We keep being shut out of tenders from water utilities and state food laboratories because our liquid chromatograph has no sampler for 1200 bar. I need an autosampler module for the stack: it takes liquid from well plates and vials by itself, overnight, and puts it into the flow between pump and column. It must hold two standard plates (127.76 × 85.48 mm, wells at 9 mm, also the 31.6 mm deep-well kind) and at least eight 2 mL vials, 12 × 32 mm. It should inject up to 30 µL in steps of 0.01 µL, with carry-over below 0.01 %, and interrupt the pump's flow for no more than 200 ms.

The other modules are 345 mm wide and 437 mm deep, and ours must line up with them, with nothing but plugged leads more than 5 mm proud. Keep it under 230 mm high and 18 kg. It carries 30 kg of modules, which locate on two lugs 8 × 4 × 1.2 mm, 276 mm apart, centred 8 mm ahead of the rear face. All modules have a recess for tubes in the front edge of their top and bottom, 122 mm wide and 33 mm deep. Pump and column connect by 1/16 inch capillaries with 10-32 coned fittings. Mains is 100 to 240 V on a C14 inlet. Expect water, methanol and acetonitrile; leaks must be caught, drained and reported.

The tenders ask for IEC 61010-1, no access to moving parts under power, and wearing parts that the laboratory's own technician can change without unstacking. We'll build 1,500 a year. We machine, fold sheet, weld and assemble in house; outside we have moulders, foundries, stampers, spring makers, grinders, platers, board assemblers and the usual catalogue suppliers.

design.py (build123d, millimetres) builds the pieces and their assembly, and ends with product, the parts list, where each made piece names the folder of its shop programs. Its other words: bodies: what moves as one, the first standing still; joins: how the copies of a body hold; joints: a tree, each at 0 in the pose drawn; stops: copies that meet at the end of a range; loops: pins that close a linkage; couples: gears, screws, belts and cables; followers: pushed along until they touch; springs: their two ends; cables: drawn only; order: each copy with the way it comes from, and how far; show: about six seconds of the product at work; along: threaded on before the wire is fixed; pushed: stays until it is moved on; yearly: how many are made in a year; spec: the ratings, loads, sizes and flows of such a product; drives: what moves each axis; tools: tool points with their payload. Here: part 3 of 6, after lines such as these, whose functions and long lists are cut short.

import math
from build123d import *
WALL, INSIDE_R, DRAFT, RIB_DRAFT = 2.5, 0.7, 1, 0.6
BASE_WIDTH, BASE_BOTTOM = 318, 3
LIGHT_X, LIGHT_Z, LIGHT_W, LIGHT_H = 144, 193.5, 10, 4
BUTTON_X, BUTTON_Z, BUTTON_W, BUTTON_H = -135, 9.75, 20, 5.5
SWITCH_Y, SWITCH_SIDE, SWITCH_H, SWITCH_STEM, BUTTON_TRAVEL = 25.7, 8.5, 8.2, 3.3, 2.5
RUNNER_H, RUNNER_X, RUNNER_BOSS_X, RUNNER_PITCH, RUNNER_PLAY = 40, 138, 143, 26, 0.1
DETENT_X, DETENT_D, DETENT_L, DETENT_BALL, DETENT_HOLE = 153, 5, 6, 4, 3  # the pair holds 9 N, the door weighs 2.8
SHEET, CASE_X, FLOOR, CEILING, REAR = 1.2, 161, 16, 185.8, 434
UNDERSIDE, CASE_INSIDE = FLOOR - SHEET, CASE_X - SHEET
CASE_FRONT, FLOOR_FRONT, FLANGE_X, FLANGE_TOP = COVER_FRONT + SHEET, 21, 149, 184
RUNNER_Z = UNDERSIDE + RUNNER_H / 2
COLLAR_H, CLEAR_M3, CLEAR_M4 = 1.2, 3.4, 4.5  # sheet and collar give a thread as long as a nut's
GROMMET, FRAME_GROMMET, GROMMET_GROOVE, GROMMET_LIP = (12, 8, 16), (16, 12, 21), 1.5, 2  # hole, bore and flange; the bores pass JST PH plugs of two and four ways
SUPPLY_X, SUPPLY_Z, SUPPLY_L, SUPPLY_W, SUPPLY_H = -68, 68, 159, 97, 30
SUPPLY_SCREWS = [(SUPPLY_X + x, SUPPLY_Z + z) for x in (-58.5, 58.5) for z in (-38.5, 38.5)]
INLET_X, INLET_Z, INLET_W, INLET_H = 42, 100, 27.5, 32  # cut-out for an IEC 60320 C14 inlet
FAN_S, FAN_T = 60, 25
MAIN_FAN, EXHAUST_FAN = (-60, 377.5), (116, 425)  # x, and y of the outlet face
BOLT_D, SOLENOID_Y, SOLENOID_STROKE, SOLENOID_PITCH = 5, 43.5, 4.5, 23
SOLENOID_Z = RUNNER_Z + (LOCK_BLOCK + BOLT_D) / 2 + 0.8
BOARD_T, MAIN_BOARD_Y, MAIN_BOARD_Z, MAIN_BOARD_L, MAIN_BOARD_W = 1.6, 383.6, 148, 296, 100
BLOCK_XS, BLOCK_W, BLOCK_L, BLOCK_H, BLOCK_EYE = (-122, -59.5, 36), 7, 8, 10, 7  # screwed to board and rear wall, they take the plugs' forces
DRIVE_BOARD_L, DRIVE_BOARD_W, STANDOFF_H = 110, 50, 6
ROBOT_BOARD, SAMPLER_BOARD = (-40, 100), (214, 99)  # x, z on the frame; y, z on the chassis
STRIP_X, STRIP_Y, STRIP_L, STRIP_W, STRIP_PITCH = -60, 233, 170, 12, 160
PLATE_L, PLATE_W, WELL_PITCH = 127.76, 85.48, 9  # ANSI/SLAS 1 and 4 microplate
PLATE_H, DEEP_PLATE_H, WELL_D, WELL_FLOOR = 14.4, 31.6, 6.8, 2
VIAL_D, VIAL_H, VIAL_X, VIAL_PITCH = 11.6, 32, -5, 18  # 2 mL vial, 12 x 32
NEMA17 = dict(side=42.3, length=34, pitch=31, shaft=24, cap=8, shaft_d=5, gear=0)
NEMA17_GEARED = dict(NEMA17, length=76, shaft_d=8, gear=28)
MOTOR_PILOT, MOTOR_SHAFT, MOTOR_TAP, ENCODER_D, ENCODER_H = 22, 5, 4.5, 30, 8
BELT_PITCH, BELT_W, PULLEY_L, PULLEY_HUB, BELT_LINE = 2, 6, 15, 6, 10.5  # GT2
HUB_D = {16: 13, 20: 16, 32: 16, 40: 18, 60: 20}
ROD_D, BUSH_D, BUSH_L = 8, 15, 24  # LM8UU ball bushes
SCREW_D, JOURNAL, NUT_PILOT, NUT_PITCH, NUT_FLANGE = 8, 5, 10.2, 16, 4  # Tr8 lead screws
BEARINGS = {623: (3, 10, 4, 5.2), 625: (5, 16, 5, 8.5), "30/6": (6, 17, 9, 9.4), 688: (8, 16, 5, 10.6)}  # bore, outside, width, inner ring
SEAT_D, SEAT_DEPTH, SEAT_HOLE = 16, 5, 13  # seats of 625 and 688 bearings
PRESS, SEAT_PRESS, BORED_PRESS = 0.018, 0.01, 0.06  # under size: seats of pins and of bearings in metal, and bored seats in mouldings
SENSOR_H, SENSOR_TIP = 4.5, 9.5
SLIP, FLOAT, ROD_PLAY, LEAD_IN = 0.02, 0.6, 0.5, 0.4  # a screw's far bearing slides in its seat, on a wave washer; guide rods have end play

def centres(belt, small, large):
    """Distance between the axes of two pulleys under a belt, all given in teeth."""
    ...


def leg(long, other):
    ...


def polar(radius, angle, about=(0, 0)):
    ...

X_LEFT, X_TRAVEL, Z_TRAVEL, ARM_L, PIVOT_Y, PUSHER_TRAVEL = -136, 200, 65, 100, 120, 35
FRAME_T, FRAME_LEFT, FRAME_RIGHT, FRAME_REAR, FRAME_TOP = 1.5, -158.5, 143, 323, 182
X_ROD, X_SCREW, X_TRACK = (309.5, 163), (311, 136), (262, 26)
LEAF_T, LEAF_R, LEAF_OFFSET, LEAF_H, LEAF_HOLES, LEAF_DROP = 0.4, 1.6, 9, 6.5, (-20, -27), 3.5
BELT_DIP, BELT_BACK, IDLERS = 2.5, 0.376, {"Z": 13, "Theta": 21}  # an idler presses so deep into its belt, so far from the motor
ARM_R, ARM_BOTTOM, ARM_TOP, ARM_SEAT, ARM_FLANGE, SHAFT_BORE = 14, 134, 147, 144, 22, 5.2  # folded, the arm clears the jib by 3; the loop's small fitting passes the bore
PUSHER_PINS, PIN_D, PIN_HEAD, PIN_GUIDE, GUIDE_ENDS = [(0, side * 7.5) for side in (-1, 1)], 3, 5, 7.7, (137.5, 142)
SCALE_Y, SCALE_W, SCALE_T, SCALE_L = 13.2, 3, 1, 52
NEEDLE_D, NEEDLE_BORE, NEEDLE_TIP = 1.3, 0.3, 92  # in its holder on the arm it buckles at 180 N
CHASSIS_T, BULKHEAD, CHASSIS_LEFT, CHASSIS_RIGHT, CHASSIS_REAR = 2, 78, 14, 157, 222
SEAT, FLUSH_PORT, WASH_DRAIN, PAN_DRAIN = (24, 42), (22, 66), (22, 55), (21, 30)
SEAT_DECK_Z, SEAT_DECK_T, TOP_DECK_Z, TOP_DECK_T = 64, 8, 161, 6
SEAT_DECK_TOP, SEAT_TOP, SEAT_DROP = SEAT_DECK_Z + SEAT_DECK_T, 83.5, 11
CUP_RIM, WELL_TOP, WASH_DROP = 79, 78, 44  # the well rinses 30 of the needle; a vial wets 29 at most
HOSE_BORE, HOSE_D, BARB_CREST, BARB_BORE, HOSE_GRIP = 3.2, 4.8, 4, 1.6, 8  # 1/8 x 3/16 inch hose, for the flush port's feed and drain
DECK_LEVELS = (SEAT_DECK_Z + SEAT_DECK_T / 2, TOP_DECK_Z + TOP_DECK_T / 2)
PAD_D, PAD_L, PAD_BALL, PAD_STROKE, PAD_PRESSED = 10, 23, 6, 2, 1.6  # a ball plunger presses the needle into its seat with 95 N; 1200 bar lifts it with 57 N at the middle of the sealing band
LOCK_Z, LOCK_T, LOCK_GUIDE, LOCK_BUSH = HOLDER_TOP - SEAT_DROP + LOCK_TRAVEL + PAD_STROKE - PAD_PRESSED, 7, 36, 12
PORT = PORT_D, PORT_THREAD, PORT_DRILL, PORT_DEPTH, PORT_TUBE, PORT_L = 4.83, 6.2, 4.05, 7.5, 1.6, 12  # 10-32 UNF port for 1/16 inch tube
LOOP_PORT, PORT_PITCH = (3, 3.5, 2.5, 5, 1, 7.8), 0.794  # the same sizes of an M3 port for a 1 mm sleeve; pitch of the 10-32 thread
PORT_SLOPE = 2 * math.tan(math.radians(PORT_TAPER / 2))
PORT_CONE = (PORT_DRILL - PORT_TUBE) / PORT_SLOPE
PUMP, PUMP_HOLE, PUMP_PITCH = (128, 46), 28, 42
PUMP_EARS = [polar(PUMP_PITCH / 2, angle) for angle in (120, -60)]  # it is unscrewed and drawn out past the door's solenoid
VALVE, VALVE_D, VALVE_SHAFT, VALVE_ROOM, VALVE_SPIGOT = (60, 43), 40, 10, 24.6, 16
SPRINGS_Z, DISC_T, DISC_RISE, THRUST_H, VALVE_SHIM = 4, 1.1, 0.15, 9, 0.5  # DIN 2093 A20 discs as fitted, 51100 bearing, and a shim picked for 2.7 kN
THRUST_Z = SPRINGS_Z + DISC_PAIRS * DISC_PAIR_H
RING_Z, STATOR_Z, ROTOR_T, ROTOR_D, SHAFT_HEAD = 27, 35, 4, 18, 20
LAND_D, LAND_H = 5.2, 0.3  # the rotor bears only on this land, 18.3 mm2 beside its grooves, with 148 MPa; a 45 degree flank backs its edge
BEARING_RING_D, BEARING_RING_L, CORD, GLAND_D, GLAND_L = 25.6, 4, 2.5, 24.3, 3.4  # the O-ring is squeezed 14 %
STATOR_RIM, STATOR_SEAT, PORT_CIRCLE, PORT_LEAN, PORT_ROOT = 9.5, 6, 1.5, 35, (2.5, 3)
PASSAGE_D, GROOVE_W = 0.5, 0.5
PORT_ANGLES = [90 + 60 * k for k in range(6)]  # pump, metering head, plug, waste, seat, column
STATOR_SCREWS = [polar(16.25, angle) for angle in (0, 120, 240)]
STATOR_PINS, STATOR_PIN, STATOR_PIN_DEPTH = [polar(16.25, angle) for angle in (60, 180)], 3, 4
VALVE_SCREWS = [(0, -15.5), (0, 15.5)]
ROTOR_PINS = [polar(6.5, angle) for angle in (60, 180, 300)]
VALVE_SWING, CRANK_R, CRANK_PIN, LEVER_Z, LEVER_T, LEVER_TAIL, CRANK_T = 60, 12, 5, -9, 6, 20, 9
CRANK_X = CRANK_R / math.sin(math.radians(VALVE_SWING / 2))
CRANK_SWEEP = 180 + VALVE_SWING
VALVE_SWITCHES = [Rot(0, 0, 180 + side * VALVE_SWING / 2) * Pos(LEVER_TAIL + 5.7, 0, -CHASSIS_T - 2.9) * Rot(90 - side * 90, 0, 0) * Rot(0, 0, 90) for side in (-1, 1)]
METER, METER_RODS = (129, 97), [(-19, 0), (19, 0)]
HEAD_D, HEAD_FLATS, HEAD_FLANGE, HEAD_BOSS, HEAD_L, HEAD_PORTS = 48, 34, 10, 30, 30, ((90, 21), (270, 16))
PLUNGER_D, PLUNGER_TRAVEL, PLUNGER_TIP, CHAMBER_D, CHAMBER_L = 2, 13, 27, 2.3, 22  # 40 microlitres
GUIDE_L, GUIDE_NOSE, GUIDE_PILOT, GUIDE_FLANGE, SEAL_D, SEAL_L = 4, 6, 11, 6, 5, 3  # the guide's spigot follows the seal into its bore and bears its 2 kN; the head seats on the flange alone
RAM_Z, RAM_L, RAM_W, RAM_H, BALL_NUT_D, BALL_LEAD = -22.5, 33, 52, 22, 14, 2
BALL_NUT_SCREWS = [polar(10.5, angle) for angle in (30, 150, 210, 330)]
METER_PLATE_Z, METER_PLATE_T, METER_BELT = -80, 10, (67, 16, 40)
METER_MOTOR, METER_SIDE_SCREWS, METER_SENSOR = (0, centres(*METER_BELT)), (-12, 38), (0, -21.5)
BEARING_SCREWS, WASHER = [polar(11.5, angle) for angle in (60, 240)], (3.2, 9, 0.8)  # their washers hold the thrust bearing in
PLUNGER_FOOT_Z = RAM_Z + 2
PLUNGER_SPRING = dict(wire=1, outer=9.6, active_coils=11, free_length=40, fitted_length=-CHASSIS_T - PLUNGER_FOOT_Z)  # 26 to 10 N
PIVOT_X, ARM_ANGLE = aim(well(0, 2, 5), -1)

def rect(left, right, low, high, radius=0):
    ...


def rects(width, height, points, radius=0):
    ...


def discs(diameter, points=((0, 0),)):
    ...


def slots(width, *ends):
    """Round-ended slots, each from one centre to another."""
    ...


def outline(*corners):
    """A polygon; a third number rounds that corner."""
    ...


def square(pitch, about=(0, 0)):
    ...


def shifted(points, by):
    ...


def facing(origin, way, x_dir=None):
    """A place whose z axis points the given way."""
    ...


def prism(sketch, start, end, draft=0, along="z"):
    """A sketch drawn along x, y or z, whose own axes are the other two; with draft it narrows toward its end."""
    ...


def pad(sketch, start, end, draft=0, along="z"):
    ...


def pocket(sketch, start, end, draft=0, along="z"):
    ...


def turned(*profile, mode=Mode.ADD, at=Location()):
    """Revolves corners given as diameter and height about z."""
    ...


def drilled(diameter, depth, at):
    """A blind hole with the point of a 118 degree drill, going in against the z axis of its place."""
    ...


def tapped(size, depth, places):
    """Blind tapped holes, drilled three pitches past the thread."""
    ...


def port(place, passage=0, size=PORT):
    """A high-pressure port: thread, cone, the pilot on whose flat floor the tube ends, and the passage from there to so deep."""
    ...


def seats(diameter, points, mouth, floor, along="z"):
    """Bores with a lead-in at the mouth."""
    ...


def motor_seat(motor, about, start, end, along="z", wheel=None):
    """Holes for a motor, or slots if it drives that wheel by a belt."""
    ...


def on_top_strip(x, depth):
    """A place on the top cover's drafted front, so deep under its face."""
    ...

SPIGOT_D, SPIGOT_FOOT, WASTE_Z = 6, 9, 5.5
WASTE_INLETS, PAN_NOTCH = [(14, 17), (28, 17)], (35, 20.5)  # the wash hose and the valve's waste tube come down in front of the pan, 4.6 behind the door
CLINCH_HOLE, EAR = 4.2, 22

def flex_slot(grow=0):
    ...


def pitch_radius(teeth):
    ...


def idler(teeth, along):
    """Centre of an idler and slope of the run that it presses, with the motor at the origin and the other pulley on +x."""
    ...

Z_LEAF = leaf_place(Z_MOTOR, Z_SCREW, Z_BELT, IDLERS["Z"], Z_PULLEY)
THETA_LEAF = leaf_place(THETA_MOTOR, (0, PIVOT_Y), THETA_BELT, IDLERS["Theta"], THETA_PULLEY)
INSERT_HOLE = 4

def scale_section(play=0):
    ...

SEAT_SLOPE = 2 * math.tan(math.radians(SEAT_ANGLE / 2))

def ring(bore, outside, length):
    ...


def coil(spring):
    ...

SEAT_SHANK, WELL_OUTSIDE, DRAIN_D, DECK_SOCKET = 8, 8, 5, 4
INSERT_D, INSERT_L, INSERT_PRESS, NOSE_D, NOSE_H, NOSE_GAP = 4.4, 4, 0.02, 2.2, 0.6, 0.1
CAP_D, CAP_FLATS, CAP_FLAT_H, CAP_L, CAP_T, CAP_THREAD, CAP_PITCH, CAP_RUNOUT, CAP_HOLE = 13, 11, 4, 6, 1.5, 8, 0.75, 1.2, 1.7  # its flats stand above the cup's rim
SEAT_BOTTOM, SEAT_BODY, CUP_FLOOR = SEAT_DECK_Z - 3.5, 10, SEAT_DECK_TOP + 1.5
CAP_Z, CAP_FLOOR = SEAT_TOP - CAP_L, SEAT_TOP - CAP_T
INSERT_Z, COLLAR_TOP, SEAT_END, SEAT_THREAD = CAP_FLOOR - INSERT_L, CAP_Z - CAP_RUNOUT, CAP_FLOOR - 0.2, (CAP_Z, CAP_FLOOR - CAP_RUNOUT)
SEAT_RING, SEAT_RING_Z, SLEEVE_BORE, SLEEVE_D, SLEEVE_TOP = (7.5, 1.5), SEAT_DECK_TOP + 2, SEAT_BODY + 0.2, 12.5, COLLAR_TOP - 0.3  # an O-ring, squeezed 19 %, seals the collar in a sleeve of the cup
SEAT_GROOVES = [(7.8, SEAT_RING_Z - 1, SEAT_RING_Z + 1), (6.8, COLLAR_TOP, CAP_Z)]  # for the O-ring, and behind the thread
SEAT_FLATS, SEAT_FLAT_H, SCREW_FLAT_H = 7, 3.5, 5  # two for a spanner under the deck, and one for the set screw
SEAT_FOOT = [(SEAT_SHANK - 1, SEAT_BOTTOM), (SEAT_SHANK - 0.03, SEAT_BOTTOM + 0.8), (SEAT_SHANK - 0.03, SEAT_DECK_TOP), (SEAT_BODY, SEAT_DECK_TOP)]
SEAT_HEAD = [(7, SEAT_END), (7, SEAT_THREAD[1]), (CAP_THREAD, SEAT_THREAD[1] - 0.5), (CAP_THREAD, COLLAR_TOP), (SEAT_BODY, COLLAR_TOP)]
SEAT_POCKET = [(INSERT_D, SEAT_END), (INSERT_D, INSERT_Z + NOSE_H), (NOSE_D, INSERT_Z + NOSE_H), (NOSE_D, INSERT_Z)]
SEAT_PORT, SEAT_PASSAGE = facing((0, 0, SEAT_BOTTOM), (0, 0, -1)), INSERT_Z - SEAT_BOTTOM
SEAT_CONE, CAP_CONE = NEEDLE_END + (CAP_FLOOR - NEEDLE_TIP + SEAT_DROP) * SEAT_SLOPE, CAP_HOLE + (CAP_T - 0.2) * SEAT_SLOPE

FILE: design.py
def make_needle_seat():
    with BuildPart() as seat:
        turned((0, SEAT_BOTTOM), *SEAT_FOOT, *SEAT_HEAD[::-1], *SEAT_POCKET, (0, INSERT_Z))
        for d, *ends in SEAT_GROOVES:
            pocket(discs(SEAT_BODY + 1) - discs(d), *ends)
        flats = [(0, side * (SEAT_FLATS + SEAT_SHANK) / 2) for side in (-1, 1)]
        pocket(rects(SEAT_SHANK, SEAT_SHANK, flats), SEAT_BOTTOM, SEAT_BOTTOM + SEAT_FLAT_H)
        pocket(rects(SEAT_SHANK, SEAT_SHANK, flats[:1]), DECK_LEVELS[0] - SCREW_FLAT_H / 2, DECK_LEVELS[0] + SCREW_FLAT_H / 2)
        port(SEAT_PORT, SEAT_PASSAGE)
    return seat.part


CAP_BORE = [(CAP_THREAD, CAP_Z), (CAP_THREAD, SEAT_THREAD[1]), (CAP_THREAD - CAP_PITCH, SEAT_THREAD[1]), (CAP_THREAD - CAP_PITCH, CAP_FLOOR), (CAP_HOLE, CAP_FLOOR), (CAP_HOLE, CAP_FLOOR + 0.2), (CAP_CONE, SEAT_TOP)]


def make_seat_cap():
    with BuildPart() as cap:
        turned(*CAP_BORE, (CAP_D, SEAT_TOP), (CAP_D, CAP_Z))
        pocket(rects(CAP_D, CAP_D, [(0, side * (CAP_FLATS + CAP_D) / 2) for side in (-1, 1)]), SEAT_TOP, SEAT_TOP - CAP_FLAT_H)
    return cap.part


SEAT_INSERT = [(NOSE_D + 2 * INSERT_PRESS, 0), (NOSE_D + 2 * INSERT_PRESS, NOSE_H + NOSE_GAP), (INSERT_D - 0.3, NOSE_H + NOSE_GAP), (INSERT_D + INSERT_PRESS, NOSE_H + NOSE_GAP + 0.3), (INSERT_D + INSERT_PRESS, INSERT_L)]
CONE_ROOT = INSERT_L - (SEAT_CONE - PASSAGE_D) / SEAT_SLOPE


def make_seat_insert():
    with BuildPart() as insert:
        turned((PASSAGE_D, 0), *SEAT_INSERT, (SEAT_CONE, INSERT_L), (PASSAGE_D, CONE_ROOT))
    return insert.part


WELL_BOTTOM, DRAIN_ROOT = NEEDLE_TIP - WASH_DROP - 3, SEAT_DECK_Z - 1
CUP_BARBS = [facing((*FLUSH_PORT, WELL_BOTTOM - 1.5), (0, 0, -1)), facing((*WASH_DRAIN, DRAIN_ROOT), (0, 0, -1))]  # feed and drain


def barb(place):
    turned((0, 0), (HOSE_BORE, 0), (HOSE_BORE, HOSE_GRIP - 3.5), (BARB_CREST, HOSE_GRIP - 3.5), (HOSE_BORE, HOSE_GRIP), (0, HOSE_GRIP), at=place)


def cup_bores():
    return prism(discs(4.6, [FLUSH_PORT]), CUP_RIM, WELL_BOTTOM, RIB_DRAFT) + prism(discs(3, [WASH_DRAIN]), CUP_FLOOR, DRAIN_ROOT + 1.5, RIB_DRAFT)


def barb_bores():
    return [place * prism(discs(BARB_BORE), HOSE_GRIP, -1.5, RIB_DRAFT)[0] for place in CUP_BARBS]


def make_wash_cup():
    """Catches what spills at the seat and overflows from the flush port."""
    with BuildPart() as cup:
        pad(slots(19, (SEAT, FLUSH_PORT)), SEAT_DECK_TOP, CUP_RIM, DRAFT)
        pocket(slots(15.4, (SEAT, FLUSH_PORT)), CUP_RIM, CUP_FLOOR, DRAFT)
        pad(discs(SLEEVE_D, [SEAT]), CUP_FLOOR, SLEEVE_TOP, DRAFT)
        turned((0, SEAT_DECK_TOP), (SLEEVE_BORE, SEAT_DECK_TOP), (SLEEVE_BORE + 0.08, SLEEVE_TOP - 0.7), (SLEEVE_BORE + 0.7, SLEEVE_TOP), (0, SLEEVE_TOP), mode=Mode.SUBTRACT, at=Pos(*SEAT, 0))
        pad(discs(WELL_OUTSIDE, [FLUSH_PORT]), CUP_FLOOR, WELL_TOP, DRAFT)
        pad(discs(WELL_OUTSIDE + 0.06, [FLUSH_PORT]), SEAT_DECK_TOP, SEAT_DECK_TOP - 3)  # pressed into the deck
        pad(discs(WELL_OUTSIDE - 0.4, [FLUSH_PORT]), SEAT_DECK_TOP - 3, WELL_BOTTOM - 1.5, RIB_DRAFT)
        pad(discs(DRAIN_D + 0.4, [WASH_DRAIN]), SEAT_DECK_TOP, DRAIN_ROOT, RIB_DRAFT)
        for place in CUP_BARBS:
            barb(place)
        add(cup_bores() + barb_bores(), mode=Mode.SUBTRACT)
    return cup.part


# The injection valve
VALVE_BUSH = 12
VALVE_BODY = [(VALVE_SPIGOT - 1, -CHASSIS_T), (VALVE_SPIGOT, 0.5 - CHASSIS_T), (VALVE_SPIGOT, 0), (VALVE_D, 0), (VALVE_D, RING_Z)]
VALVE_BODY_BORE = [(BEARING_RING_D + 0.6, RING_Z), (BEARING_RING_D, RING_Z - 0.3), (BEARING_RING_D, RING_Z - BEARING_RING_L), (VALVE_ROOM, RING_Z - BEARING_RING_L),
                   (VALVE_ROOM, SPRINGS_Z), (VALVE_BUSH - PRESS, SPRINGS_Z), (VALVE_BUSH - PRESS, -CHASSIS_T)]
BODY_FRONT_TAPS = [Pos(*point, RING_Z) for point in STATOR_SCREWS]
BODY_REAR_TAPS = [facing((*point, 0), (0, 0, -1)) for point in VALVE_SCREWS]


def make_valve_body():
    with BuildPart() as body:
        turned(*VALVE_BODY, *VALVE_BODY_BORE)
        tapped(4, 8, BODY_FRONT_TAPS)
        tapped(3, 7, BODY_REAR_TAPS)
        for point in STATOR_PINS:
            drilled(STATOR_PIN - PRESS, STATOR_PIN_DEPTH + 1, Pos(*point, RING_Z))
    return body.part


ROTOR_Z, SHAFT_SHOULDER = STATOR_Z - ROTOR_T, THRUST_Z + THRUST_H + VALVE_SHIM

VALVE_SPINDLE = [(VALVE_SHAFT - 1, LEVER_Z), (VALVE_SHAFT - 0.02, LEVER_Z + 0.5), (VALVE_SHAFT - 0.02, SHAFT_SHOULDER), (SHAFT_HEAD, SHAFT_SHOULDER), (SHAFT_HEAD, ROTOR_Z - 0.5), (SHAFT_HEAD - 1, ROTOR_Z)]
CROSS_PIN, CROSS_Z, DRIVE_PIN, DRIVE_PIN_DEPTH = 3, LEVER_Z + LEVER_T / 2, 2, 3.5


def make_valve_shaft():
    with BuildPart() as shaft:
        turned((0, LEVER_Z), *VALVE_SPINDLE, (0, ROTOR_Z))
        for point in ROTOR_PINS:
            drilled(DRIVE_PIN - PRESS, DRIVE_PIN_DEPTH + 1, Pos(*point, ROTOR_Z))
        pocket(discs(CROSS_PIN - PRESS, [(0, CROSS_Z)]), -VALVE_SHAFT, VALVE_SHAFT, along="y")
    return shaft.part


ROTOR_FACE = [(LAND_D, ROTOR_T), (LAND_D + 2 * LAND_H, ROTOR_T - LAND_H), (ROTOR_D, ROTOR_T - LAND_H)]
GROOVES = [(angle - VALVE_SWING / 2, angle + VALVE_SWING / 2) for angle in PORT_ANGLES[::2]]


def make_rotor_seal():
    """Three vee grooves in its land join the ports in pairs."""
    root, rim = ROTOR_T - GROOVE_W / 2, ROTOR_T + GROOVE_W / 2
    vee = Plane.XZ * outline((PORT_CIRCLE, root), (PORT_CIRCLE + GROOVE_W, rim), (PORT_CIRCLE - GROOVE_W, rim)).face()
    with BuildPart() as seal:
        turned((0, ROTOR_T), *ROTOR_FACE, (ROTOR_D, 0), (0, 0))
        pocket(discs(DRIVE_PIN + 0.05, ROTOR_PINS), 0, ROTOR_T)
        for ends in GROOVES:
            add(Rot(0, 0, ends[0]) * Solid.revolve(vee, VALVE_SWING, Axis.Z), mode=Mode.SUBTRACT)
            for end in ends:
                turned((0, root), (2 * GROOVE_W, rim), (0, rim), mode=Mode.SUBTRACT, at=Rot(0, 0, end) * Pos(PORT_CIRCLE, 0, 0))
    return seal.part


BEARING_RING = (SHAFT_HEAD + 0.06, BEARING_RING_D, BEARING_RING_L - 0.05)


def make_bearing_ring():
    """Centres the valve shaft's head."""
    return ring(*BEARING_RING)


RING_L = STATOR_Z - RING_Z
RING_BORE = [(GLAND_D, 0), (GLAND_D, GLAND_L), (SHAFT_HEAD + 0.6, GLAND_L), (SHAFT_HEAD + 0.6, RING_L)]
WEEP_HOLE, WEEP_D = facing((0, -VALVE_D / 2, RING_L - 2), (0, -1, 0)), 2  # a leak at the rotor drips into the pan


def make_stator_ring():
    with BuildPart() as spacer:
        turned(*RING_BORE, (VALVE_D, RING_L), (VALVE_D, 0))
        pocket(discs(CLEAR_M4, STATOR_SCREWS) + discs(STATOR_PIN + 0.03, STATOR_PINS), 0, RING_L)
        drilled(WEEP_D, VALVE_D / 4 + 1, WEEP_HOLE)
    return spacer.part


STATOR_PORTS = [Rot(0, 0, angle) * Pos(PORT_ROOT[0], 0, PORT_ROOT[1]) * Rot(0, PORT_LEAN, 0) * Pos(0, 0, PORT_L) for angle in PORT_ANGLES]
STATOR_PASSAGES = [Rot(0, 0, angle) * facing((PORT_CIRCLE, 0, 0), (PORT_CIRCLE - PORT_ROOT[0], 0, -PORT_ROOT[1]), (0, 1, 0)) for angle in PORT_ANGLES]
PASSAGE_L = math.dist((PORT_CIRCLE, 0), PORT_ROOT) + 0.2
_mouth = polar(PORT_L, 90 - PORT_LEAN, PORT_ROOT)
_crown, _brim = polar(-4, -PORT_LEAN, _mouth), polar((_mouth[1] - STATOR_RIM) / math.sin(math.radians(PORT_LEAN)), -PORT_LEAN, _mouth)
STATOR_HEAD = [(VALVE_D, 0), (VALVE_D, STATOR_RIM), (2 * _brim[0], STATOR_RIM), (2 * _crown[0], _crown[1])]
STATOR_NOTCHES = [((x, y), (1.6 * x, 1.6 * y)) for x, y in STATOR_SCREWS]


def make_stator_head():
    with BuildPart() as head:
        turned((0, 0), *STATOR_HEAD, (0, STATOR_HEAD[-1][1]))
        for place, passage in zip(STATOR_PORTS, STATOR_PASSAGES):
            port(place)
            drilled(PASSAGE_D, PASSAGE_L, passage)
        for point in STATOR_PINS:
            drilled(STATOR_PIN + 0.02, STATOR_PIN_DEPTH + 1, facing((*point, 0), (0, 0, -1)))
        pocket(discs(CLEAR_M4, STATOR_SCREWS), 0, HEAD_L)
        pocket(slots(8, *STATOR_NOTCHES), STATOR_SEAT, HEAD_L)
    return head.part


LEVER_HUB, LEVER_W = 18, 12
LEVER_SLOT = ((leg(CRANK_X, CRANK_R) - 1, 0), (CRANK_X + CRANK_R + 0.5, 0))


def lever_outline():
    tip, hub = LEVER_SLOT[1][0] + LEVER_W / 2, LEVER_HUB / 2
    return outline((-LEVER_TAIL, -3.5, 3), (-6, -hub, 6), (6, -hub, 6), (16, -LEVER_W / 2, 8), (tip, -LEVER_W / 2, 5.5), (tip, LEVER_W / 2, 5.5), (16, LEVER_W / 2, 8), (6, hub, 6), (-6, hub, 6), (-LEVER_TAIL, 3.5, 3))


def make_valve_lever():
    """The crank's hardened pin slides in its slot, which is packed with PTFE grease, and its tail presses the two end switches."""
    with BuildPart() as lever:
        pad(lever_outline(), 0, LEVER_T)
        pocket(discs(VALVE_SHAFT) + slots(CRANK_PIN + 0.08, LEVER_SLOT), 0, LEVER_T)
        pocket(discs(CROSS_PIN, [(0, LEVER_T / 2)]), -LEVER_HUB, LEVER_HUB, along="y")
    return lever.part


CRANK_HUB, CRANK_BORE = 10, NEMA17_GEARED["shaft_d"]
CRANK_SET_SCREW = facing((-CRANK_HUB, 0, CRANK_T / 2), (-1, 0, 0))


def crank_outline():
    return outline((-CRANK_HUB, -8, 3), (CRANK_R + 5, -5, 4.5), (CRANK_R + 5, 5, 4.5), (-CRANK_HUB, 8, 3))


def make_valve_crank():
    with BuildPart() as crank:
        pad(crank_outline(), 0, CRANK_T)
        pocket(discs(CRANK_BORE) + discs(CRANK_PIN - PRESS, [(CRANK_R, 0)]), 0, CRANK_T)
        pocket(discs(4, [(0, CRANK_T / 2)]), -CRANK_HUB, 0, along="x")
    return crank.part


# The metering drive
METER_HEAD = [(HEAD_D, 0), (HEAD_D, HEAD_FLANGE), (HEAD_BOSS, HEAD_FLANGE), (HEAD_BOSS, HEAD_L - 1.5), (HEAD_BOSS - 3, HEAD_L)]
METER_HEAD_BORE = [(SEAL_D + 2 * LEAD_IN, 0), (SEAL_D, 1), (SEAL_D, GUIDE_L + SEAL_L)]
METER_PORTS = [facing((*polar(HEAD_BOSS / 2, angle), z), (*polar(1, angle), 0)) for angle, z in HEAD_PORTS]


def make_metering_head():
    with BuildPart() as head:
        turned(*METER_HEAD[::-1], *METER_HEAD_BORE, (0, GUIDE_L + SEAL_L), (0, HEAD_L))
        drilled(CHAMBER_D, CHAMBER_L, facing((0, 0, 0), (0, 0, -1)))
        pocket(rects(HEAD_D, HEAD_D, [(0, side * (HEAD_FLATS + HEAD_D) / 2) for side in (-1, 1)]), 0, HEAD_FLANGE)
        pocket(discs(CLEAR_M4, METER_RODS), 0, HEAD_FLANGE)
        for place in METER_PORTS:
            port(place, HEAD_BOSS / 2 - 0.5)
    return head.part


GUIDE_END, GUIDE_TOP, GUIDE_BORE, GUIDE_RELIEF = -9, GUIDE_FLANGE + GUIDE_L, PLUNGER_D + 0.05, (3, 13)
GUIDE_WEEP, GUIDE_WEEP_D = facing((*polar(HEAD_D / 2, 225), GUIDE_FLANGE / 2), (*polar(1, 225), 0), (0, 0, 1)), 2.5  # a leak at the seal runs through a tube to the pan
GUIDE_BACK = [(GUIDE_NOSE - 1, GUIDE_END), (GUIDE_NOSE, GUIDE_END + 0.5), (GUIDE_NOSE, -CHASSIS_T), (GUIDE_PILOT, -CHASSIS_T), (GUIDE_PILOT, 0), (HEAD_D, 0)]
GUIDE_FRONT = [(SEAL_D - 0.23, GUIDE_TOP), (SEAL_D - 0.03, GUIDE_TOP - 0.1), (SEAL_D - 0.03, GUIDE_FLANGE), (HEAD_D, GUIDE_FLANGE)]


def make_plunger_guide():
    """Backs the seal, and comes off with the head, so that plunger and spring are changed from the front."""
    with BuildPart() as guide:
        turned((GUIDE_BORE, GUIDE_END), *GUIDE_BACK, *GUIDE_FRONT[::-1], (GUIDE_BORE, GUIDE_TOP))
        drilled(*GUIDE_RELIEF, facing((0, 0, GUIDE_END), (0, 0, -1)))
        drilled(GUIDE_WEEP_D, HEAD_D / 2 - 0.5, GUIDE_WEEP)
        pocket(discs(CLEAR_M4, METER_RODS), 0, GUIDE_FLANGE)
    return guide.part


def make_plunger_spring():
    return coil(PLUNGER_SPRING)


RAM_BACK, RAM_ROOM, NUT_DEPTH, FOOT_D = RAM_Z - RAM_L, 28, 12.5, 10
RAM_TAPS = [facing((*point, RAM_BACK), (0, 0, -1)) for point in BALL_NUT_SCREWS]


def ram_outline():
    return rects(RAM_W, RAM_H, [(0, 0)], 6)


def make_ram():
    with BuildPart() as ram:
        pad(ram_outline(), RAM_BACK, RAM_Z)
        pocket(discs(ROD_D + 0.03, METER_RODS), RAM_BACK, RAM_Z)
        pocket(discs(FOOT_D + 1), RAM_Z, RAM_Z - 2)  # the plunger's foot floats in it
        pocket(discs(BALL_NUT_D), RAM_BACK, RAM_BACK + NUT_DEPTH)
        pocket(discs(SCREW_D + 1), RAM_BACK, RAM_BACK + RAM_ROOM)
        tapped(3, 7, RAM_TAPS)
    return ram.part


METER_PLATE_RIGHT, METER_PLATE_BACK, METER_SOCKET = CHASSIS_RIGHT - CHASSIS_T - METER[0], METER_PLATE_Z - METER_PLATE_T, 2
METER_PLATE_TAPS = [facing((METER_PLATE_RIGHT, y, METER_PLATE_Z - METER_PLATE_T / 2), (1, 0, 0)) for y in METER_SIDE_SCREWS]


def meter_plate_outline():
    return rect(-METER_PLATE_RIGHT, METER_PLATE_RIGHT, -26, METER_MOTOR[1] + 21, 3)


def make_metering_plate():
    with BuildPart() as plate:
        pad(meter_plate_outline(), METER_PLATE_BACK, METER_PLATE_Z)
        seats(BEARINGS["30/6"][1] - SEAT_PRESS, [(0, 0)], METER_PLATE_Z, METER_PLATE_Z - BEARINGS["30/6"][2])
        seats(ROD_D, METER_RODS, METER_PLATE_Z, METER_PLATE_Z - METER_SOCKET)
        pocket(discs(SEAT_HOLE) + discs(CLEAR_M4, METER_RODS) + discs(3, [METER_SENSOR, *BEARING_SCREWS]), METER_PLATE_BACK, METER_PLATE_Z)
        motor_seat(NEMA17, METER_MOTOR, METER_PLATE_BACK, METER_PLATE_Z, wheel=(0, 0))
        tapped(3, 6, METER_PLATE_TAPS)
    return plate.part


# ---- Bought parts
UP, DOWN, FRONT, BACK, LEFT, RIGHT = (0, 0, 1), (0, 0, -1), (0, -1, 0), (0, 1, 0), (-1, 0, 0), (1, 0, 0)
HEADS = {"ISO4762": {2: (3.8, 2, 1.5), 3: (5.5, 3, 2.5), 4: (7, 4, 3)}, "ISO7380": {3: (5.7, 1.65, 2), 4: (7.6, 2.2, 2.5)}, "TAPPING": {2.9: (5.5, 2.4, 2)}}
FLAT_DEPTH, SET_SCREW_L, CRANK_SCREW_L = 0.5, 4, 5


def hexagon(flats):
    with BuildSketch() as sketch:
        RegularPolygon(flats / 2, 6, major_radius=False)
    return sketch.sketch


def make_screw(name):
    standard, size = name.split()
    d, length = (float(number) for number in size.lstrip("M").split("x"))
    head, high, key = HEADS[standard][d]
    crown = {"ISO4762": [(head, 0.9 * high), (0.92 * head, high)], "ISO7380": [(head, 0.15 * high), (0.8 * head, 0.65 * high), (0.48 * head, high)], "TAPPING": [(head, 0.58 * high), (0.65 * head, high)]}[standard]
    tip = [(0.2 * d, -length), (d, 0.8 * d - length)] if standard == "TAPPING" else [(0.76 * d, -length), (d, 0.12 * d - length)]
    with BuildPart() as screw:
        turned((0, -length), *tip, (d, 0), (head, 0), *crown, (0, high))
        pocket(hexagon(key), high, 0.4 * high)
    return screw.part


def make_set_screw(d=3, length=SET_SCREW_L):
    with BuildPart() as screw:
        turned((0, -length), (0.76 * d, -length), (d, 0.12 * d - length), (d, 0), (0, 0))
        pocket(hexagon(d / 2), 0, -d / 2)
    return screw.part


def make_nut(d=3, flats=5.5, height=2.4):
    with BuildPart() as nut:
        pad(hexagon(flats) - discs(d), 0, height)
    return nut.part


def make_clinch_nut():
    with BuildPart() as nut:
        turned((3, -0.9), (CLINCH_HOLE, -0.9), (CLINCH_HOLE, 0), (6.3, 0), (6.3, 1.5), (3, 1.5))
    return nut.part


def make_rod(diameter, length, chamfer_size=0.3, tap=0):
    with BuildPart() as rod:
        turned((0, 0), (diameter - 2 * chamfer_size, 0), (diameter, chamfer_size), (diameter, length - chamfer_size), (diameter - 2 * chamfer_size, length), (0, length))
        if tap:
            tapped(4, tap, [Pos(0, 0, length), Rot(180, 0, 0)])
    return rod.part


def make_outer_ring(size):
    _, outside, width, inner = BEARINGS[size]
    return ring(inner + 0.4, outside, width)


def make_inner_ring(size):
    bore, _, width, inner = BEARINGS[size]
    return ring(bore, inner, width)


def make_insert():
    with BuildPart() as insert:
        pad(discs(INSERT_HOLE) - discs(3), -4, 0)
    return insert.part


def make_ball_bush(bore=ROD_D, outside=BUSH_D, length=BUSH_L):
    with BuildPart() as bush:
        add(ring(bore, outside, length))
        for start in (3.25, length - 4.35):
            pocket(discs(outside + 1) - discs(outside - 0.7), start, start + 1.1)
    return bush.part


def octagon(side, corner):
    with BuildSketch() as sketch:
        Rectangle(side, side)
        chamfer(sketch.vertices(), corner)
    return sketch.sketch


def make_motor(size):
    """Flange on z = 0, body below it, and the keyed socket for its lead at -y."""
    side, length, cap = size["side"], size["length"], size["cap"]
    with BuildPart() as motor:
        pad(octagon(side, side / 12), 0, -size["gear"] - cap)
        pad(octagon(side - 0.4, side / 7), -cap, cap - length)
        pad(octagon(side, side / 12), cap - length, -length)
        pad(discs(MOTOR_PILOT), 0, 2)
        pad(rect(-6, 6, -side / 2 - 4, 0), cap - length, -length)
        pocket(rect(-5, 5, -side / 2 - 4, -side / 2), cap - length - 1.2, 1.2 - length)
        pocket(discs(3, square(size["pitch"])), 0, -MOTOR_TAP)
        pocket(discs(size["shaft_d"] + 0.2), 2, 3 - (size["gear"] or length))
    return motor.part


def make_motor_shaft(size):
    with BuildPart() as shaft:
        pad(discs(size["shaft_d"]), 3.2 - (size["gear"] or size["length"]), size["shaft"])
        flat(size["shaft_d"], size["shaft"])
    return shaft.part


def flat(diameter, end):
    pocket(rect(-diameter, diameter, -diameter, FLAT_DEPTH - diameter / 2), end, end - PULLEY_L)


def make_encoder(size):
    back = -size["length"]
    with BuildPart() as encoder:
        turned((0, back), (ENCODER_D, back), (ENCODER_D, back - ENCODER_H + 1), (ENCODER_D - 2, back - ENCODER_H), (0, back - ENCODER_H))
        pad(rect(-6, 6, -size["side"] / 2 - 2, 0), back - 1, back - ENCODER_H + 1)
        pocket(rect(-5, 5, -size["side"] / 2 - 2, 2 - size["side"] / 2), back - 2, back - ENCODER_H + 2)
    return encoder.part


def make_pulley(teeth, bore):
    tips = pitch_radius(teeth) - 0.254
    flange = 2 * tips + (3.3 if teeth < 60 else 2)
    with BuildPart() as pulley:
        pad(discs(HUB_D[teeth]), 0, PULLEY_HUB)
        with BuildSketch(Plane.XY.offset(PULLEY_HUB + 1)):
            Circle(tips)
            with PolarLocations(tips - 0.15, teeth):
                Circle(0.6, mode=Mode.SUBTRACT)
        extrude(amount=PULLEY_L - PULLEY_HUB - 2)
        pad(discs(flange), PULLEY_HUB, PULLEY_HUB + 1)
        pad(discs(flange if teeth < 60 else HUB_D[teeth]), PULLEY_L - 1, PULLEY_L)  # the belt goes over the largest wheel from above
        pocket(discs(bore), 0, PULLEY_L)
        pocket(discs(3, [(0, PULLEY_HUB / 2)]), 0, -HUB_D[teeth], along="y")
    return pulley.part


def belt_runs(wheels):
    """The straight runs from wheel to wheel, each two ends and a heading. A wheel is a centre and a radius, negative if it lies outside the belt."""
    runs = []
    for (first, near), (second, far) in zip(wheels, wheels[1:] + wheels[:1]):
        way = math.degrees(math.atan2(second[1] - first[1], second[0] - first[0]) - math.asin((far - near) / math.dist(first, second)))
        runs.append((polar(near, way - 90, first), polar(far, way - 90, second), way))
    return runs


def make_belt(teeth, along=None):
    """The motor's pulley is at the origin, the other on +x, and an idler so far along. Teeth that lie in a pulley are left out"""
    line = [((0, 0), pitch_radius(teeth[1])), ((centres(*teeth), 0), pitch_radius(teeth[2]))]
    if along:
        line.append((idler(teeth, along)[0], -BEARINGS[623][1] / 2 - BELT_BACK))
    with BuildPart() as belt:
        for grow, mode in ((BELT_BACK, Mode.ADD), (-0.254, Mode.SUBTRACT)):
            wheels = [(centre, radius + grow) for centre, radius in line]
            runs = belt_runs(wheels)
            with BuildSketch(Plane.XY.offset(-BELT_W / 2)):
                with BuildLine():
                    for (_, arrival, before), (start, end, way), (centre, radius) in zip(runs[-1:] + runs, runs, wheels):
                        ThreePointArc(arrival, polar(radius, before + (way - before) % math.copysign(360, radius) / 2 - 90, centre), start)
                        Line(start, end)
                make_face()
            extrude(amount=BELT_W, mode=mode)
        runs = belt_runs([(centre, radius - 0.4) for centre, radius in line])
        margin = math.sqrt(2.2 * line[1][1])
        cogs = [polar(margin + k * BELT_PITCH, way, start) for start, end, way in runs for k in range(1 + int((math.dist(start, end) - 2 * margin) / BELT_PITCH))]
        pad(discs(1.2, cogs), -BELT_W / 2, BELT_W / 2)
    return belt.part


def make_lead_screw(length, end, journal=JOURNAL, tail=SEAT_DEPTH):
    """The thread lies below z = 0, the driven end above."""
    with BuildPart() as screw:
        pad(discs(SCREW_D), -length, 0)
        turned((0, -length - tail), (journal - 2 * LEAD_IN, -length - tail), (journal, LEAD_IN - length - tail), (journal, end - LEAD_IN), (journal - 2 * LEAD_IN, end), (0, end))
        flat(journal, end)
    return screw.part


NUT_HOLES = [(side * NUT_PITCH / 2, 0) for side in (-1, 1)]


def make_lead_nut():
    with BuildPart() as nut:
        pad(discs(NUT_PILOT), -12, 3)
        pad(discs(NUT_PITCH + 6) & rects(30, 12, [(0, 0)]), -NUT_FLANGE, 0)
        pocket(discs(SCREW_D + 0.1) + discs(3, NUT_HOLES), -12, 3)
    return nut.part


def make_ball_nut():
    with BuildPart() as nut:
        pad(discs(BALL_NUT_D - 0.04), 0, NUT_DEPTH - 0.5)
        pad(discs(27) & rects(30, 18, [(0, 0)]), -NUT_FLANGE, 0)
        pocket(discs(SCREW_D + 0.1) + discs(CLEAR_M3, BALL_NUT_SCREWS), -NUT_FLANGE, NUT_DEPTH)
    return nut.part


def make_plunger():
    with BuildPart() as plunger:
        turned((0, RAM_Z - 2), (FOOT_D - 0.1, RAM_Z - 2), (FOOT_D - 0.1, PLUNGER_FOOT_Z), (5, PLUNGER_FOOT_Z), (5, PLUNGER_FOOT_Z + 8), (PLUNGER_D, PLUNGER_FOOT_Z + 8), (PLUNGER_D, PLUNGER_TIP - 0.3), (PLUNGER_D - 0.6, PLUNGER_TIP), (0, PLUNGER_TIP))
    return plunger.part


def make_plunger_seal():
    """Its lips are drawn free; plunger and bore squeeze them 12 %."""
    with BuildPart() as seal:
        turned((PLUNGER_D, 0), (SEAL_D, 0), (SEAL_D, 1.5), (SEAL_D + 0.2, 2.5), (SEAL_D - 0.2, SEAL_L), (4.1, SEAL_L), (4.1, 1.2), (2.9, 1.2), (2.9, SEAL_L), (PLUNGER_D + 0.2, SEAL_L), (PLUNGER_D - 0.2, 2.5), (PLUNGER_D, 1.5))
    return seal.part


def make_o_ring(bore=SHAFT_HEAD, cord=CORD):
    with BuildPart() as seal:
        Torus((bore + cord) / 2, cord / 2)
    return seal.part


def make_lock_pad():
    with BuildPart() as sleeve:
        turned((PAD_BALL + 0.1, 0), (PAD_D, 0), (PAD_D, PAD_L), (0, PAD_L), (0, PAD_BALL + 0.5), (PAD_BALL + 0.1, PAD_BALL + 0.5))
        pocket(hexagon(5), PAD_L, PAD_L - 5)
    return sleeve.part


def make_disc_spring():
    with BuildPart() as disc:
        turned((20, 0), (20, DISC_T), (10.2, DISC_T + DISC_RISE), (10.2, DISC_RISE))
    return disc.part


def make_thrust_race():
    """Housing washer and ball cage of the 51100 bearing."""
    with BuildPart() as race:
        turned((11, 0), (24, 0), (24, 2.6), (21, 2.6), (21, THRUST_H - 2.65), (13, THRUST_H - 2.65), (13, 2.6), (11, 2.6))
    return race.part


FITTING_L, FITTING_THREAD, CAPILLARY_D, LOOP_D = 8, 5, 0.8, 0.36


def make_fitting(bore=CAPILLARY_D):
    """Nut, ferrule and the capillary's end sleeve, as one"""
    with BuildPart() as fitting:
        turned((0, -PORT_L), (PORT_TUBE - 0.04, -PORT_L), (PORT_TUBE - 0.04, 0.4 - PORT_DEPTH - PORT_CONE), (PORT_DRILL - 0.33, -PORT_DEPTH),
               (PORT_DRILL - 0.33, -FITTING_THREAD), (PORT_D, -FITTING_THREAD), (PORT_D, 3), (0, 3))
        pad(hexagon(6.35), 3, FITTING_L)
        if bore:
            pocket(discs(bore), FITTING_L, -PORT_L)
    return fitting.part


LOOP_FITTING_L, FERRULE_NOSE = 6.5, 1.4  # its hexagon stands outside the arm


def make_loop_fitting():
    """Nut, ferrule and end sleeve, as one; the ferrule's nose seals on a line in the port's lapped cone, where 1200 bar lifts it with 185 N"""
    d, threaded, drill, depth, tube, length = LOOP_PORT
    nose = -depth - (drill - FERRULE_NOSE) / PORT_SLOPE
    with BuildPart() as fitting:
        turned((0, -length), (tube - 0.04, -length), (tube - 0.04, nose), (FERRULE_NOSE, nose), (drill - 0.2, -depth), (drill - 0.2, -3), (d, -3), (d, LOOP_FITTING_L - 3), (0, LOOP_FITTING_L - 3))
        pad(hexagon(4), LOOP_FITTING_L - 3, LOOP_FITTING_L)
        pocket(discs(PASSAGE_D), LOOP_FITTING_L, -length)
    return fitting.part


MICROSWITCH_T, SWITCH_HINGE, SWITCH_FREE, SWITCH_PRESSED = 5.8, (-5.5, 5), 18, 3  # its lever's tip moves 2.8, 1 past the point where it switches


def make_microswitch():
    with BuildPart() as case:
        pad(rect(-6.4, 6.4, -1.5, 5), -MICROSWITCH_T / 2, MICROSWITCH_T / 2)
        pad(rects(0.5, 3.5, [(x, -3.25) for x in (-5, 0, 5)]), -0.6, 0.6)
        pocket(discs(2.05, [(-3.25, 0), (3.25, 0)]), -MICROSWITCH_T, MICROSWITCH_T)
        pocket(discs(1.1, [SWITCH_HINGE]), -1.65, 1.65)
    return case.part


def make_microswitch_lever():
    with BuildPart() as lever:
        pad(discs(1) + rect(0, 10.8, 0.05, 0.35), -1.6, 1.6)
    return lever.part


PUMP_HEAD, PUMP_EAR, PUMP_TUBES = 22, 2, [(-23, y, 12) for y in (-11, 11)]


def make_pump():
    with BuildPart() as pump:
        turned((0, -40), (26, -40), (27.5, -39), (27.5, 0), (34, 0), (34, PUMP_HEAD - 1), (32, PUMP_HEAD), (0, PUMP_HEAD))
        pad(slots(8, PUMP_EARS), 0, PUMP_EAR)
        pad(discs(4, [tube[1:] for tube in PUMP_TUBES]), PUMP_TUBES[0][0], 0, along="x")
        pocket(discs(26), PUMP_HEAD, 6)
        pocket(discs(4.2), 6, -4)
        pocket(discs(CLEAR_M3, PUMP_EARS), 0, PUMP_EAR)
    return pump.part


def make_pump_rotor():
    with BuildPart() as rotor:
        pad(discs(4), -3.8, 18)
        pad(discs(9, [polar(7.5, angle) for angle in (0, 120, 240)]), 7, 18)
        pad(discs(22), 18, 20)
    return rotor.part


def make_sensor(looks_up=True):
    """A block with its screw hole at the origin, and two windows in its tip on +x."""
    with BuildPart() as sensor:
        pad(rect(-3.5, SENSOR_TIP, -3.5, 3.5, 1), 0, SENSOR_H)
        pocket(discs(3.2), 0, SENSOR_H)
        if looks_up:
            pocket(discs(2, [(SENSOR_TIP - 2, side * 1.5) for side in (-1, 1)]), SENSOR_H, SENSOR_H - 0.5)
        else:
            pocket(discs(2, [(side * 1.3, SENSOR_H - 1.3) for side in (-1, 1)]), SENSOR_TIP, SENSOR_TIP - 0.5, along="x")
    return sensor.part


def make_leak_sensor():
    with BuildPart() as sensor:
        pad(rect(-3.5, SENSOR_TIP, -3.5, 3.5, 1), 0, SENSOR_H)
        pad(discs(2, [(SENSOR_TIP - 2, 0)]), -1.2, SENSOR_H + 2)  # the heated bead below, the one that feels the air above
        pocket(discs(3.2), 0, SENSOR_H)
    return sensor.part


ENCODER_FACE, ENCODER_BACK = SCALE_Y + SCALE_T / 2 + 1, SCALE_Y + 7


def make_pusher_encoder():
    with BuildPart() as encoder:
        pad(rect(-3, 3, ENCODER_FACE, ENCODER_BACK, 0.5), ARM_BOTTOM, GUIDE_ENDS[1] + 1.5)
        pocket(rects(2, 0.8, [(0, GUIDE_ENDS[1] - 2)]), ENCODER_FACE, ENCODER_FACE + 0.5, along="y")
    return encoder.part


def make_pusher_scale():
    with BuildPart() as strip:
        pad(scale_section(), 0, SCALE_L)
    return strip.part


def make_board_block():
    with BuildPart() as block:
        pad(rects(BLOCK_W, BLOCK_L, [(0, 0)]), 0, BLOCK_H)
        pocket(discs(3), 0, 4.5)
        pocket(discs(3, [(0, BLOCK_EYE)]), -BLOCK_L, BLOCK_L, along="y")
    return block.part


OUTLET_L, WASTE_TUBE, ELBOW_D, ELBOW_Z = 13, 1.6, 4.8, WASTE_Z + 3
ELBOWS = shifted(WASTE_INLETS, (-PAN_DRAIN[0], -PAN_DRAIN[1]))


def make_waste_manifold():
    """Its elbows take the wash hose on a barb and the valve's waste tube in a socket."""
    outlet, arms = facing((0, 0, WASTE_Z), LEFT), [facing((0, 0, WASTE_Z), (*point, 0), UP) for point in ELBOWS]
    with BuildPart() as manifold:
        pad(discs(SPIGOT_D + 3), WASTE_Z - 3.5, UNDERSIDE - 1)
        turned((0, 0), (5.6, 0), (5.6, OUTLET_L - 3), (6.6, OUTLET_L - 3), (5.6, OUTLET_L), (0, OUTLET_L), at=outlet)
        add([arm * make_rod(ELBOW_D - 1, math.hypot(*point), 0.1) for arm, point in zip(arms, ELBOWS)])
        pad(discs(ELBOW_D, ELBOWS), WASTE_Z - 2.5, ELBOW_Z)
        barb(Pos(*ELBOWS[0], ELBOW_Z))
        pad(discs(BARB_CREST, ELBOWS[1:]), ELBOW_Z, ELBOW_Z + HOSE_GRIP)
        turned((0, 0), (3.8, 0), (3.8, OUTLET_L), (0, OUTLET_L), mode=Mode.SUBTRACT, at=outlet)
        add([arm * make_rod(2, math.hypot(*point), 0.1) for arm, point in zip(arms, ELBOWS)], mode=Mode.SUBTRACT)
        pocket(discs(2.2, ELBOWS), WASTE_Z - 1.3, WASTE_Z + 1.3)
        pocket(discs(WASTE_TUBE, ELBOWS), WASTE_Z, ELBOW_Z + HOSE_GRIP)
        pocket(discs(SPIGOT_D), SPIGOT_FOOT, UNDERSIDE)
        pocket(discs(4.4), WASTE_Z - 2.2, SPIGOT_FOOT)
    return manifold.part


def make_fan():
    with BuildPart() as frame:
        for start in (0, FAN_T - 4):
            pad(rects(FAN_S, FAN_S, [(0, 0)], 4), start, start + 4)
        pad(discs(FAN_S - 0.4), 0, FAN_T)
        pocket(discs(FAN_S - 3) + discs(4.3, square(50)), 0, FAN_T)
        pad(discs(31) + slots(3.8, *[((0, 0), polar(27.6, angle)) for angle in (30, 150, 270)]), 0, 3)
        pad(discs(8), 3, 14)
    return frame.part


def make_fan_rotor():
    with BuildPart() as rotor:
        pad(discs(31), 3.4, FAN_T - 0.5)
        for k in range(7):
            add(Rot(0, 0, 360 / 7 * k) * prism(outline((-6.5, 5), (-5.3, 5), (6.5, 23), (5.3, 23)), 13, 27, along="x")[0])
        pocket(discs(8.2), 3.4, 14.2)
    return rotor.part


SUPPLY_STEP, SUPPLY_TAP, TERMINAL_H = 17, 3.5, 17
TERMINALS = [(SUPPLY_L / 2 - SUPPLY_STEP / 2, -40.75 + 9.5 * k) for k in range(7)]  # L, N, earth, two minus, two plus


def make_supply():
    end = SUPPLY_L / 2
    with BuildPart() as supply:
        pad(rect(-end, end - SUPPLY_STEP, -SUPPLY_W / 2, SUPPLY_W / 2), 0, SUPPLY_H)
        pad(rects(SUPPLY_L, SUPPLY_W, [(0, 0)]), 0, 1.5)
        pad(rect(end - SUPPLY_STEP, end - 2, TERMINALS[0][1] - 5.5, TERMINALS[-1][1] + 5.5), 0, TERMINAL_H + 8)
        pocket(rects(SUPPLY_STEP, 8, TERMINALS), TERMINAL_H, SUPPLY_H)
        pad(discs(6.6, TERMINALS), TERMINAL_H, TERMINAL_H + 2.5)
        pocket(rects(4, 76, [(x, 0) for x in range(-68, 53, 10)]), SUPPLY_H, SUPPLY_H - 2)
        pocket(discs(3, shifted(SUPPLY_SCREWS, (-SUPPLY_X, -SUPPLY_Z))), 0, SUPPLY_TAP)
    return supply.part


INLET_PINS, INLET_TABS = [(-7, 3), (7, 3), (0, 7)], 32


def make_inlet():
    with BuildPart() as inlet:
        pad(rects(31, 36, [(0, 0)], 2), 0, 3)
        pad(rects(INLET_W - 0.4, INLET_H - 0.4, [(0, 0)], 2.3), 0, -24)
        pocket(outline((-12.3, -3.3), (12.3, -3.3), (12.3, 8.3), (7.3, 13.3), (-7.3, 13.3), (-12.3, 8.3)), 3, -13.5)
        pocket(rects(24, 8, [(0, -10.2)]) - rects(23, 7, [(0, -10.2)]), 3, 1.5)  # fuse drawer
        pad(rects(2, 4, INLET_PINS), -14, 1.5)
        pad(rects(0.8, 6.3, INLET_PINS), -20, -INLET_TABS)
        for side in (-1, 1):
            pad(outline((side * (INLET_W / 2 - 0.5), -SHEET - 0.05), (side * (INLET_W / 2 + 0.6), -SHEET - 0.05), (side * (INLET_W / 2 - 0.5), -8)), -4, 4, along="y")
    return inlet.part


TAG_T, TAG_L, TAG_Z = 0.75, 17, FLOOR + 0.5


def make_earth_tag():
    with BuildPart() as tag:
        pad(discs(8) + rect(0, 8, -1.4, 1.4) - discs(4.3), 0, TAG_T)
        pad(discs(4.3, [(0, 2.2)]), 7, TAG_L, along="x")
    return tag.part


SOLENOID_AXIS, SOLENOID_EAR = 7.5, 1.2


def make_solenoid():
    with BuildPart() as solenoid:
        pad(rects(27, 15, [(0, 0)]) + rects(10, SOLENOID_PITCH + 7, [(0, 0)], 2), 0, SOLENOID_EAR)
        pad(rects(1.5, 15, [(-12.75, 0), (12.75, 0)]), 0, 13.5)
        pad(discs(11.5, [(0, SOLENOID_AXIS)]), -12, 12, along="x")
        pocket(discs(BOLT_D + 0.15, [(0, SOLENOID_AXIS)]), -14, 14, along="x")
        pocket(discs(CLEAR_M3, [(0, side * SOLENOID_PITCH / 2) for side in (-1, 1)]), 0, SOLENOID_EAR)
    return solenoid.part


def make_solenoid_plunger():
    tail = 13.5 + SOLENOID_STROKE
    with BuildPart() as plunger:
        turned((0, -14.5), (BOLT_D - 1, -14.5), (BOLT_D, -14), (BOLT_D, tail), (7, tail), (7, tail + 0.8), (0, tail + 0.8), at=facing((0, 0, SOLENOID_AXIS), RIGHT))
    return plunger.part


def make_power_switch():
    with BuildPart() as switch:
        pad(rects(SWITCH_SIDE, SWITCH_SIDE, [(0, 0)]), 0, SWITCH_H)
        pad(rects(0.6, 0.3, [(x, y) for x in (-2.5, 0, 2.5) for y in (-2.5, 2.5)]), 0, -3.5)
        pocket(rects(SWITCH_STEM + 0.2, SWITCH_STEM + 0.2, [(0, 0)]), SWITCH_H, SWITCH_H - 2 - BUTTON_TRAVEL)
    return switch.part


def make_switch_stem():
    with BuildPart() as stem:
        pad(rects(SWITCH_STEM, SWITCH_STEM, [(0, 0)]), SWITCH_H - 2, 12.5)
    return stem.part


def make_led():
    with BuildPart() as led:
        turned((0, 0), (3.8, 0), (3.8, 1), (3, 1), (3, 3.7), (2.1, 4.75), (0, 5.16))
        pad(rects(0.5, 0.5, [(-1.25, 0), (1.25, 0)]), 0, -4)
    return led.part


def make_detent():
    with BuildPart() as sleeve:
        turned((DETENT_BALL + 0.1, 0), (DETENT_D, 0), (DETENT_D, -DETENT_L), (0, -DETENT_L), (0, -4.4), (DETENT_BALL + 0.1, -4.4))
    return sleeve.part


def make_ball(diameter):
    with BuildPart() as ball:
        Sphere(diameter / 2)
    return ball.part

def make_grommet(size):
    """The panel lies below z = 0."""
    hole, bore, flange = size
    with BuildPart() as grommet:
        for start in (0, -GROMMET_GROOVE - GROMMET_LIP):
            pad(discs(flange), start, start + GROMMET_LIP)
        fillet(grommet.edges(), 0.4 * GROMMET_LIP)
        pad(discs(hole), 0, -GROMMET_GROOVE)
        pocket(discs(bore), GROMMET_LIP, -GROMMET_GROOVE - GROMMET_LIP)
        fillet(grommet.edges().filter_by(GeomType.CIRCLE).filter_by(lambda edge: math.isclose(edge.radius, bore / 2)), 0.2 * GROMMET_LIP)
    return grommet.part


def make_flex_grommet():
    with BuildPart() as grommet:
        pad(flex_slot(), 0, FRAME_T)
        pad(flex_slot(1.2), -1, 0)
        pad(flex_slot(1.2), FRAME_T, FRAME_T + 1)
        pocket(flex_slot(-2.5), -1, FRAME_T + 1)
    return grommet.part


CLIP_S, CLIP_T, CLIP_EYE, FLEX_EYE, LINE_EYE = 7, 1.2, (5.5, 2.5), (7.5, 1.8), (6.5, 2.3)  # where the eye lies beside the screw, and how high


def make_clip(eye, width, height):
    """A clamp with its screw hole at the origin; what it holds runs along x."""
    with BuildPart() as clip:
        pad(discs(CLIP_S) + rect(-CLIP_S / 2, CLIP_S / 2, 0, eye[0]) - discs(3.2), 0, CLIP_T)
        pad(rect(-CLIP_S / 2, CLIP_S / 2, eye[0] - width / 2 - 0.8, eye[0] + width / 2 + 0.8), 0, eye[1] + height / 2 + 0.8)
        pocket(rects(width, height, [eye]), -CLIP_S, CLIP_S, along="x")
    return clip.part


def make_foot():
    with BuildPart() as foot:
        turned((0, 0), (12, 0), (10.1, -BASE_BOTTOM), (0, -BASE_BOTTOM))
    return foot.part


def make_well_plate(height):
    with BuildPart() as plate:
        pad(rects(PLATE_L, PLATE_W, [(0, 0)], 3), 0, 2.5)
        pad(rects(PLATE_L - 4, PLATE_W - 4, [(0, 0)], 2), 2.5, height)
        with BuildSketch(Plane.XY.offset(height)):
            with GridLocations(WELL_PITCH, WELL_PITCH, 12, 8):
                Circle(WELL_D / 2)
        extrude(amount=WELL_FLOOR - height, mode=Mode.SUBTRACT)
    return plate.part


def make_vial():
    with BuildPart() as vial:
        turned((0, 0), (VIAL_D, 0), (VIAL_D, 22), (8, 25), (11, 26), (11, VIAL_H), (5.5, VIAL_H), (5.5, 25), (VIAL_D - 2, 21.5), (VIAL_D - 2, 1), (0, 1))
    return vial.part


# ---- Places
def on_face(points, level, way):
    """Places on a face that looks along an axis; the points are given in the other two."""
    axis = [abs(part) for part in way].index(1)
    return [facing((*point[:axis], level, *point[axis:]), way) for point in points]


def on(place, points, z=0, turn=Location()):
    return [place * Pos(*point, z) * turn for point in points]


def spot(place, *point):
    return list((place * Pos(*point)).position)


def heading(place, way=UP):
    return list(Vector(spot(place, *way)) - place.position)


OVER = Rot(180, 0, 0)
ON_X = Pos(PIVOT_X, 0, 0)
ON_ARM = Pos(PIVOT_X, PIVOT_Y, 0) * Rot(0, 0, ARM_ANGLE)
ON_NEEDLE = ON_ARM * Pos(0, -ARM_L, 0)
ON_VALVE, ON_METER, ON_PUMP = on_face([VALVE, METER, PUMP], BULKHEAD, FRONT)
ON_LEVER = ON_VALVE * Rot(0, 0, VALVE_SWING / 2)
SWITCH_ANGLES = (SWITCH_FREE, SWITCH_PRESSED)
SWITCH_LEVERS = [ON_VALVE * place * Pos(*SWITCH_HINGE, 0) * Rot(0, 0, angle) for place, angle in zip(VALVE_SWITCHES, SWITCH_ANGLES)]
ON_CRANK = ON_VALVE * Pos(CRANK_X, 0, LEVER_Z - 1 - CRANK_T) * Rot(0, 0, CRANK_SWEEP / 2)
ON_STATOR = ON_VALVE * Pos(0, 0, STATOR_Z)
ON_HEAD = ON_METER * Pos(0, 0, GUIDE_FLANGE)
ON_PAD = Pos(*SEAT, LOCK_Z)
ON_PIPE = on_top_strip(LIGHT_X, WALL)
ON_SWITCH = facing((BUTTON_X, SWITCH_Y, BUTTON_Z), FRONT)
ON_SUPPLY = facing((SUPPLY_X, REAR, SUPPLY_Z), FRONT)
ON_INLET = facing((INLET_X, REAR + SHEET, INLET_Z), BACK, LEFT)
ON_SOLENOID = facing((CASE_INSIDE, SOLENOID_Y, SOLENOID_Z), LEFT)
ON_MAIN_BOARD = Pos(0, MAIN_BOARD_Y, MAIN_BOARD_Z)
ON_ROBOT_BOARD = facing((ROBOT_BOARD[0], FRAME_REAR + STANDOFF_H, ROBOT_BOARD[1]), BACK, LEFT)
ON_SAMPLER_BOARD = facing((CHASSIS_RIGHT - STANDOFF_H, *SAMPLER_BOARD), LEFT, UP)
ON_STRIP = Pos(STRIP_X, STRIP_Y, FRAME_TOP) * OVER
FANS = [facing((x, y, FLOOR + FAN_S / 2), FRONT) for x, y in (MAIN_FAN, EXHAUST_FAN)]
RUNNERS = [Pos(0, 0, RUNNER_Z) * Rot(0, turn, 0) for turn in (180, 0)]
DETENTS = on_face([(side * DETENT_X, RUNNER_Z) for side in (-1, 1)], CASE_FRONT + SHEET + RUNNER_PLAY, FRONT)
BALL_SEAT = leg(DETENT_BALL, DETENT_HOLE) / 2
LEAVES = [ON_X * Z_LEAF, ON_X * THETA_LEAF]
IDLER_Z, ROLLER_Z = LEAF_DROP - BEARINGS[623][2] / 2, X_TRACK[1] - BEARINGS[623][2] / 2
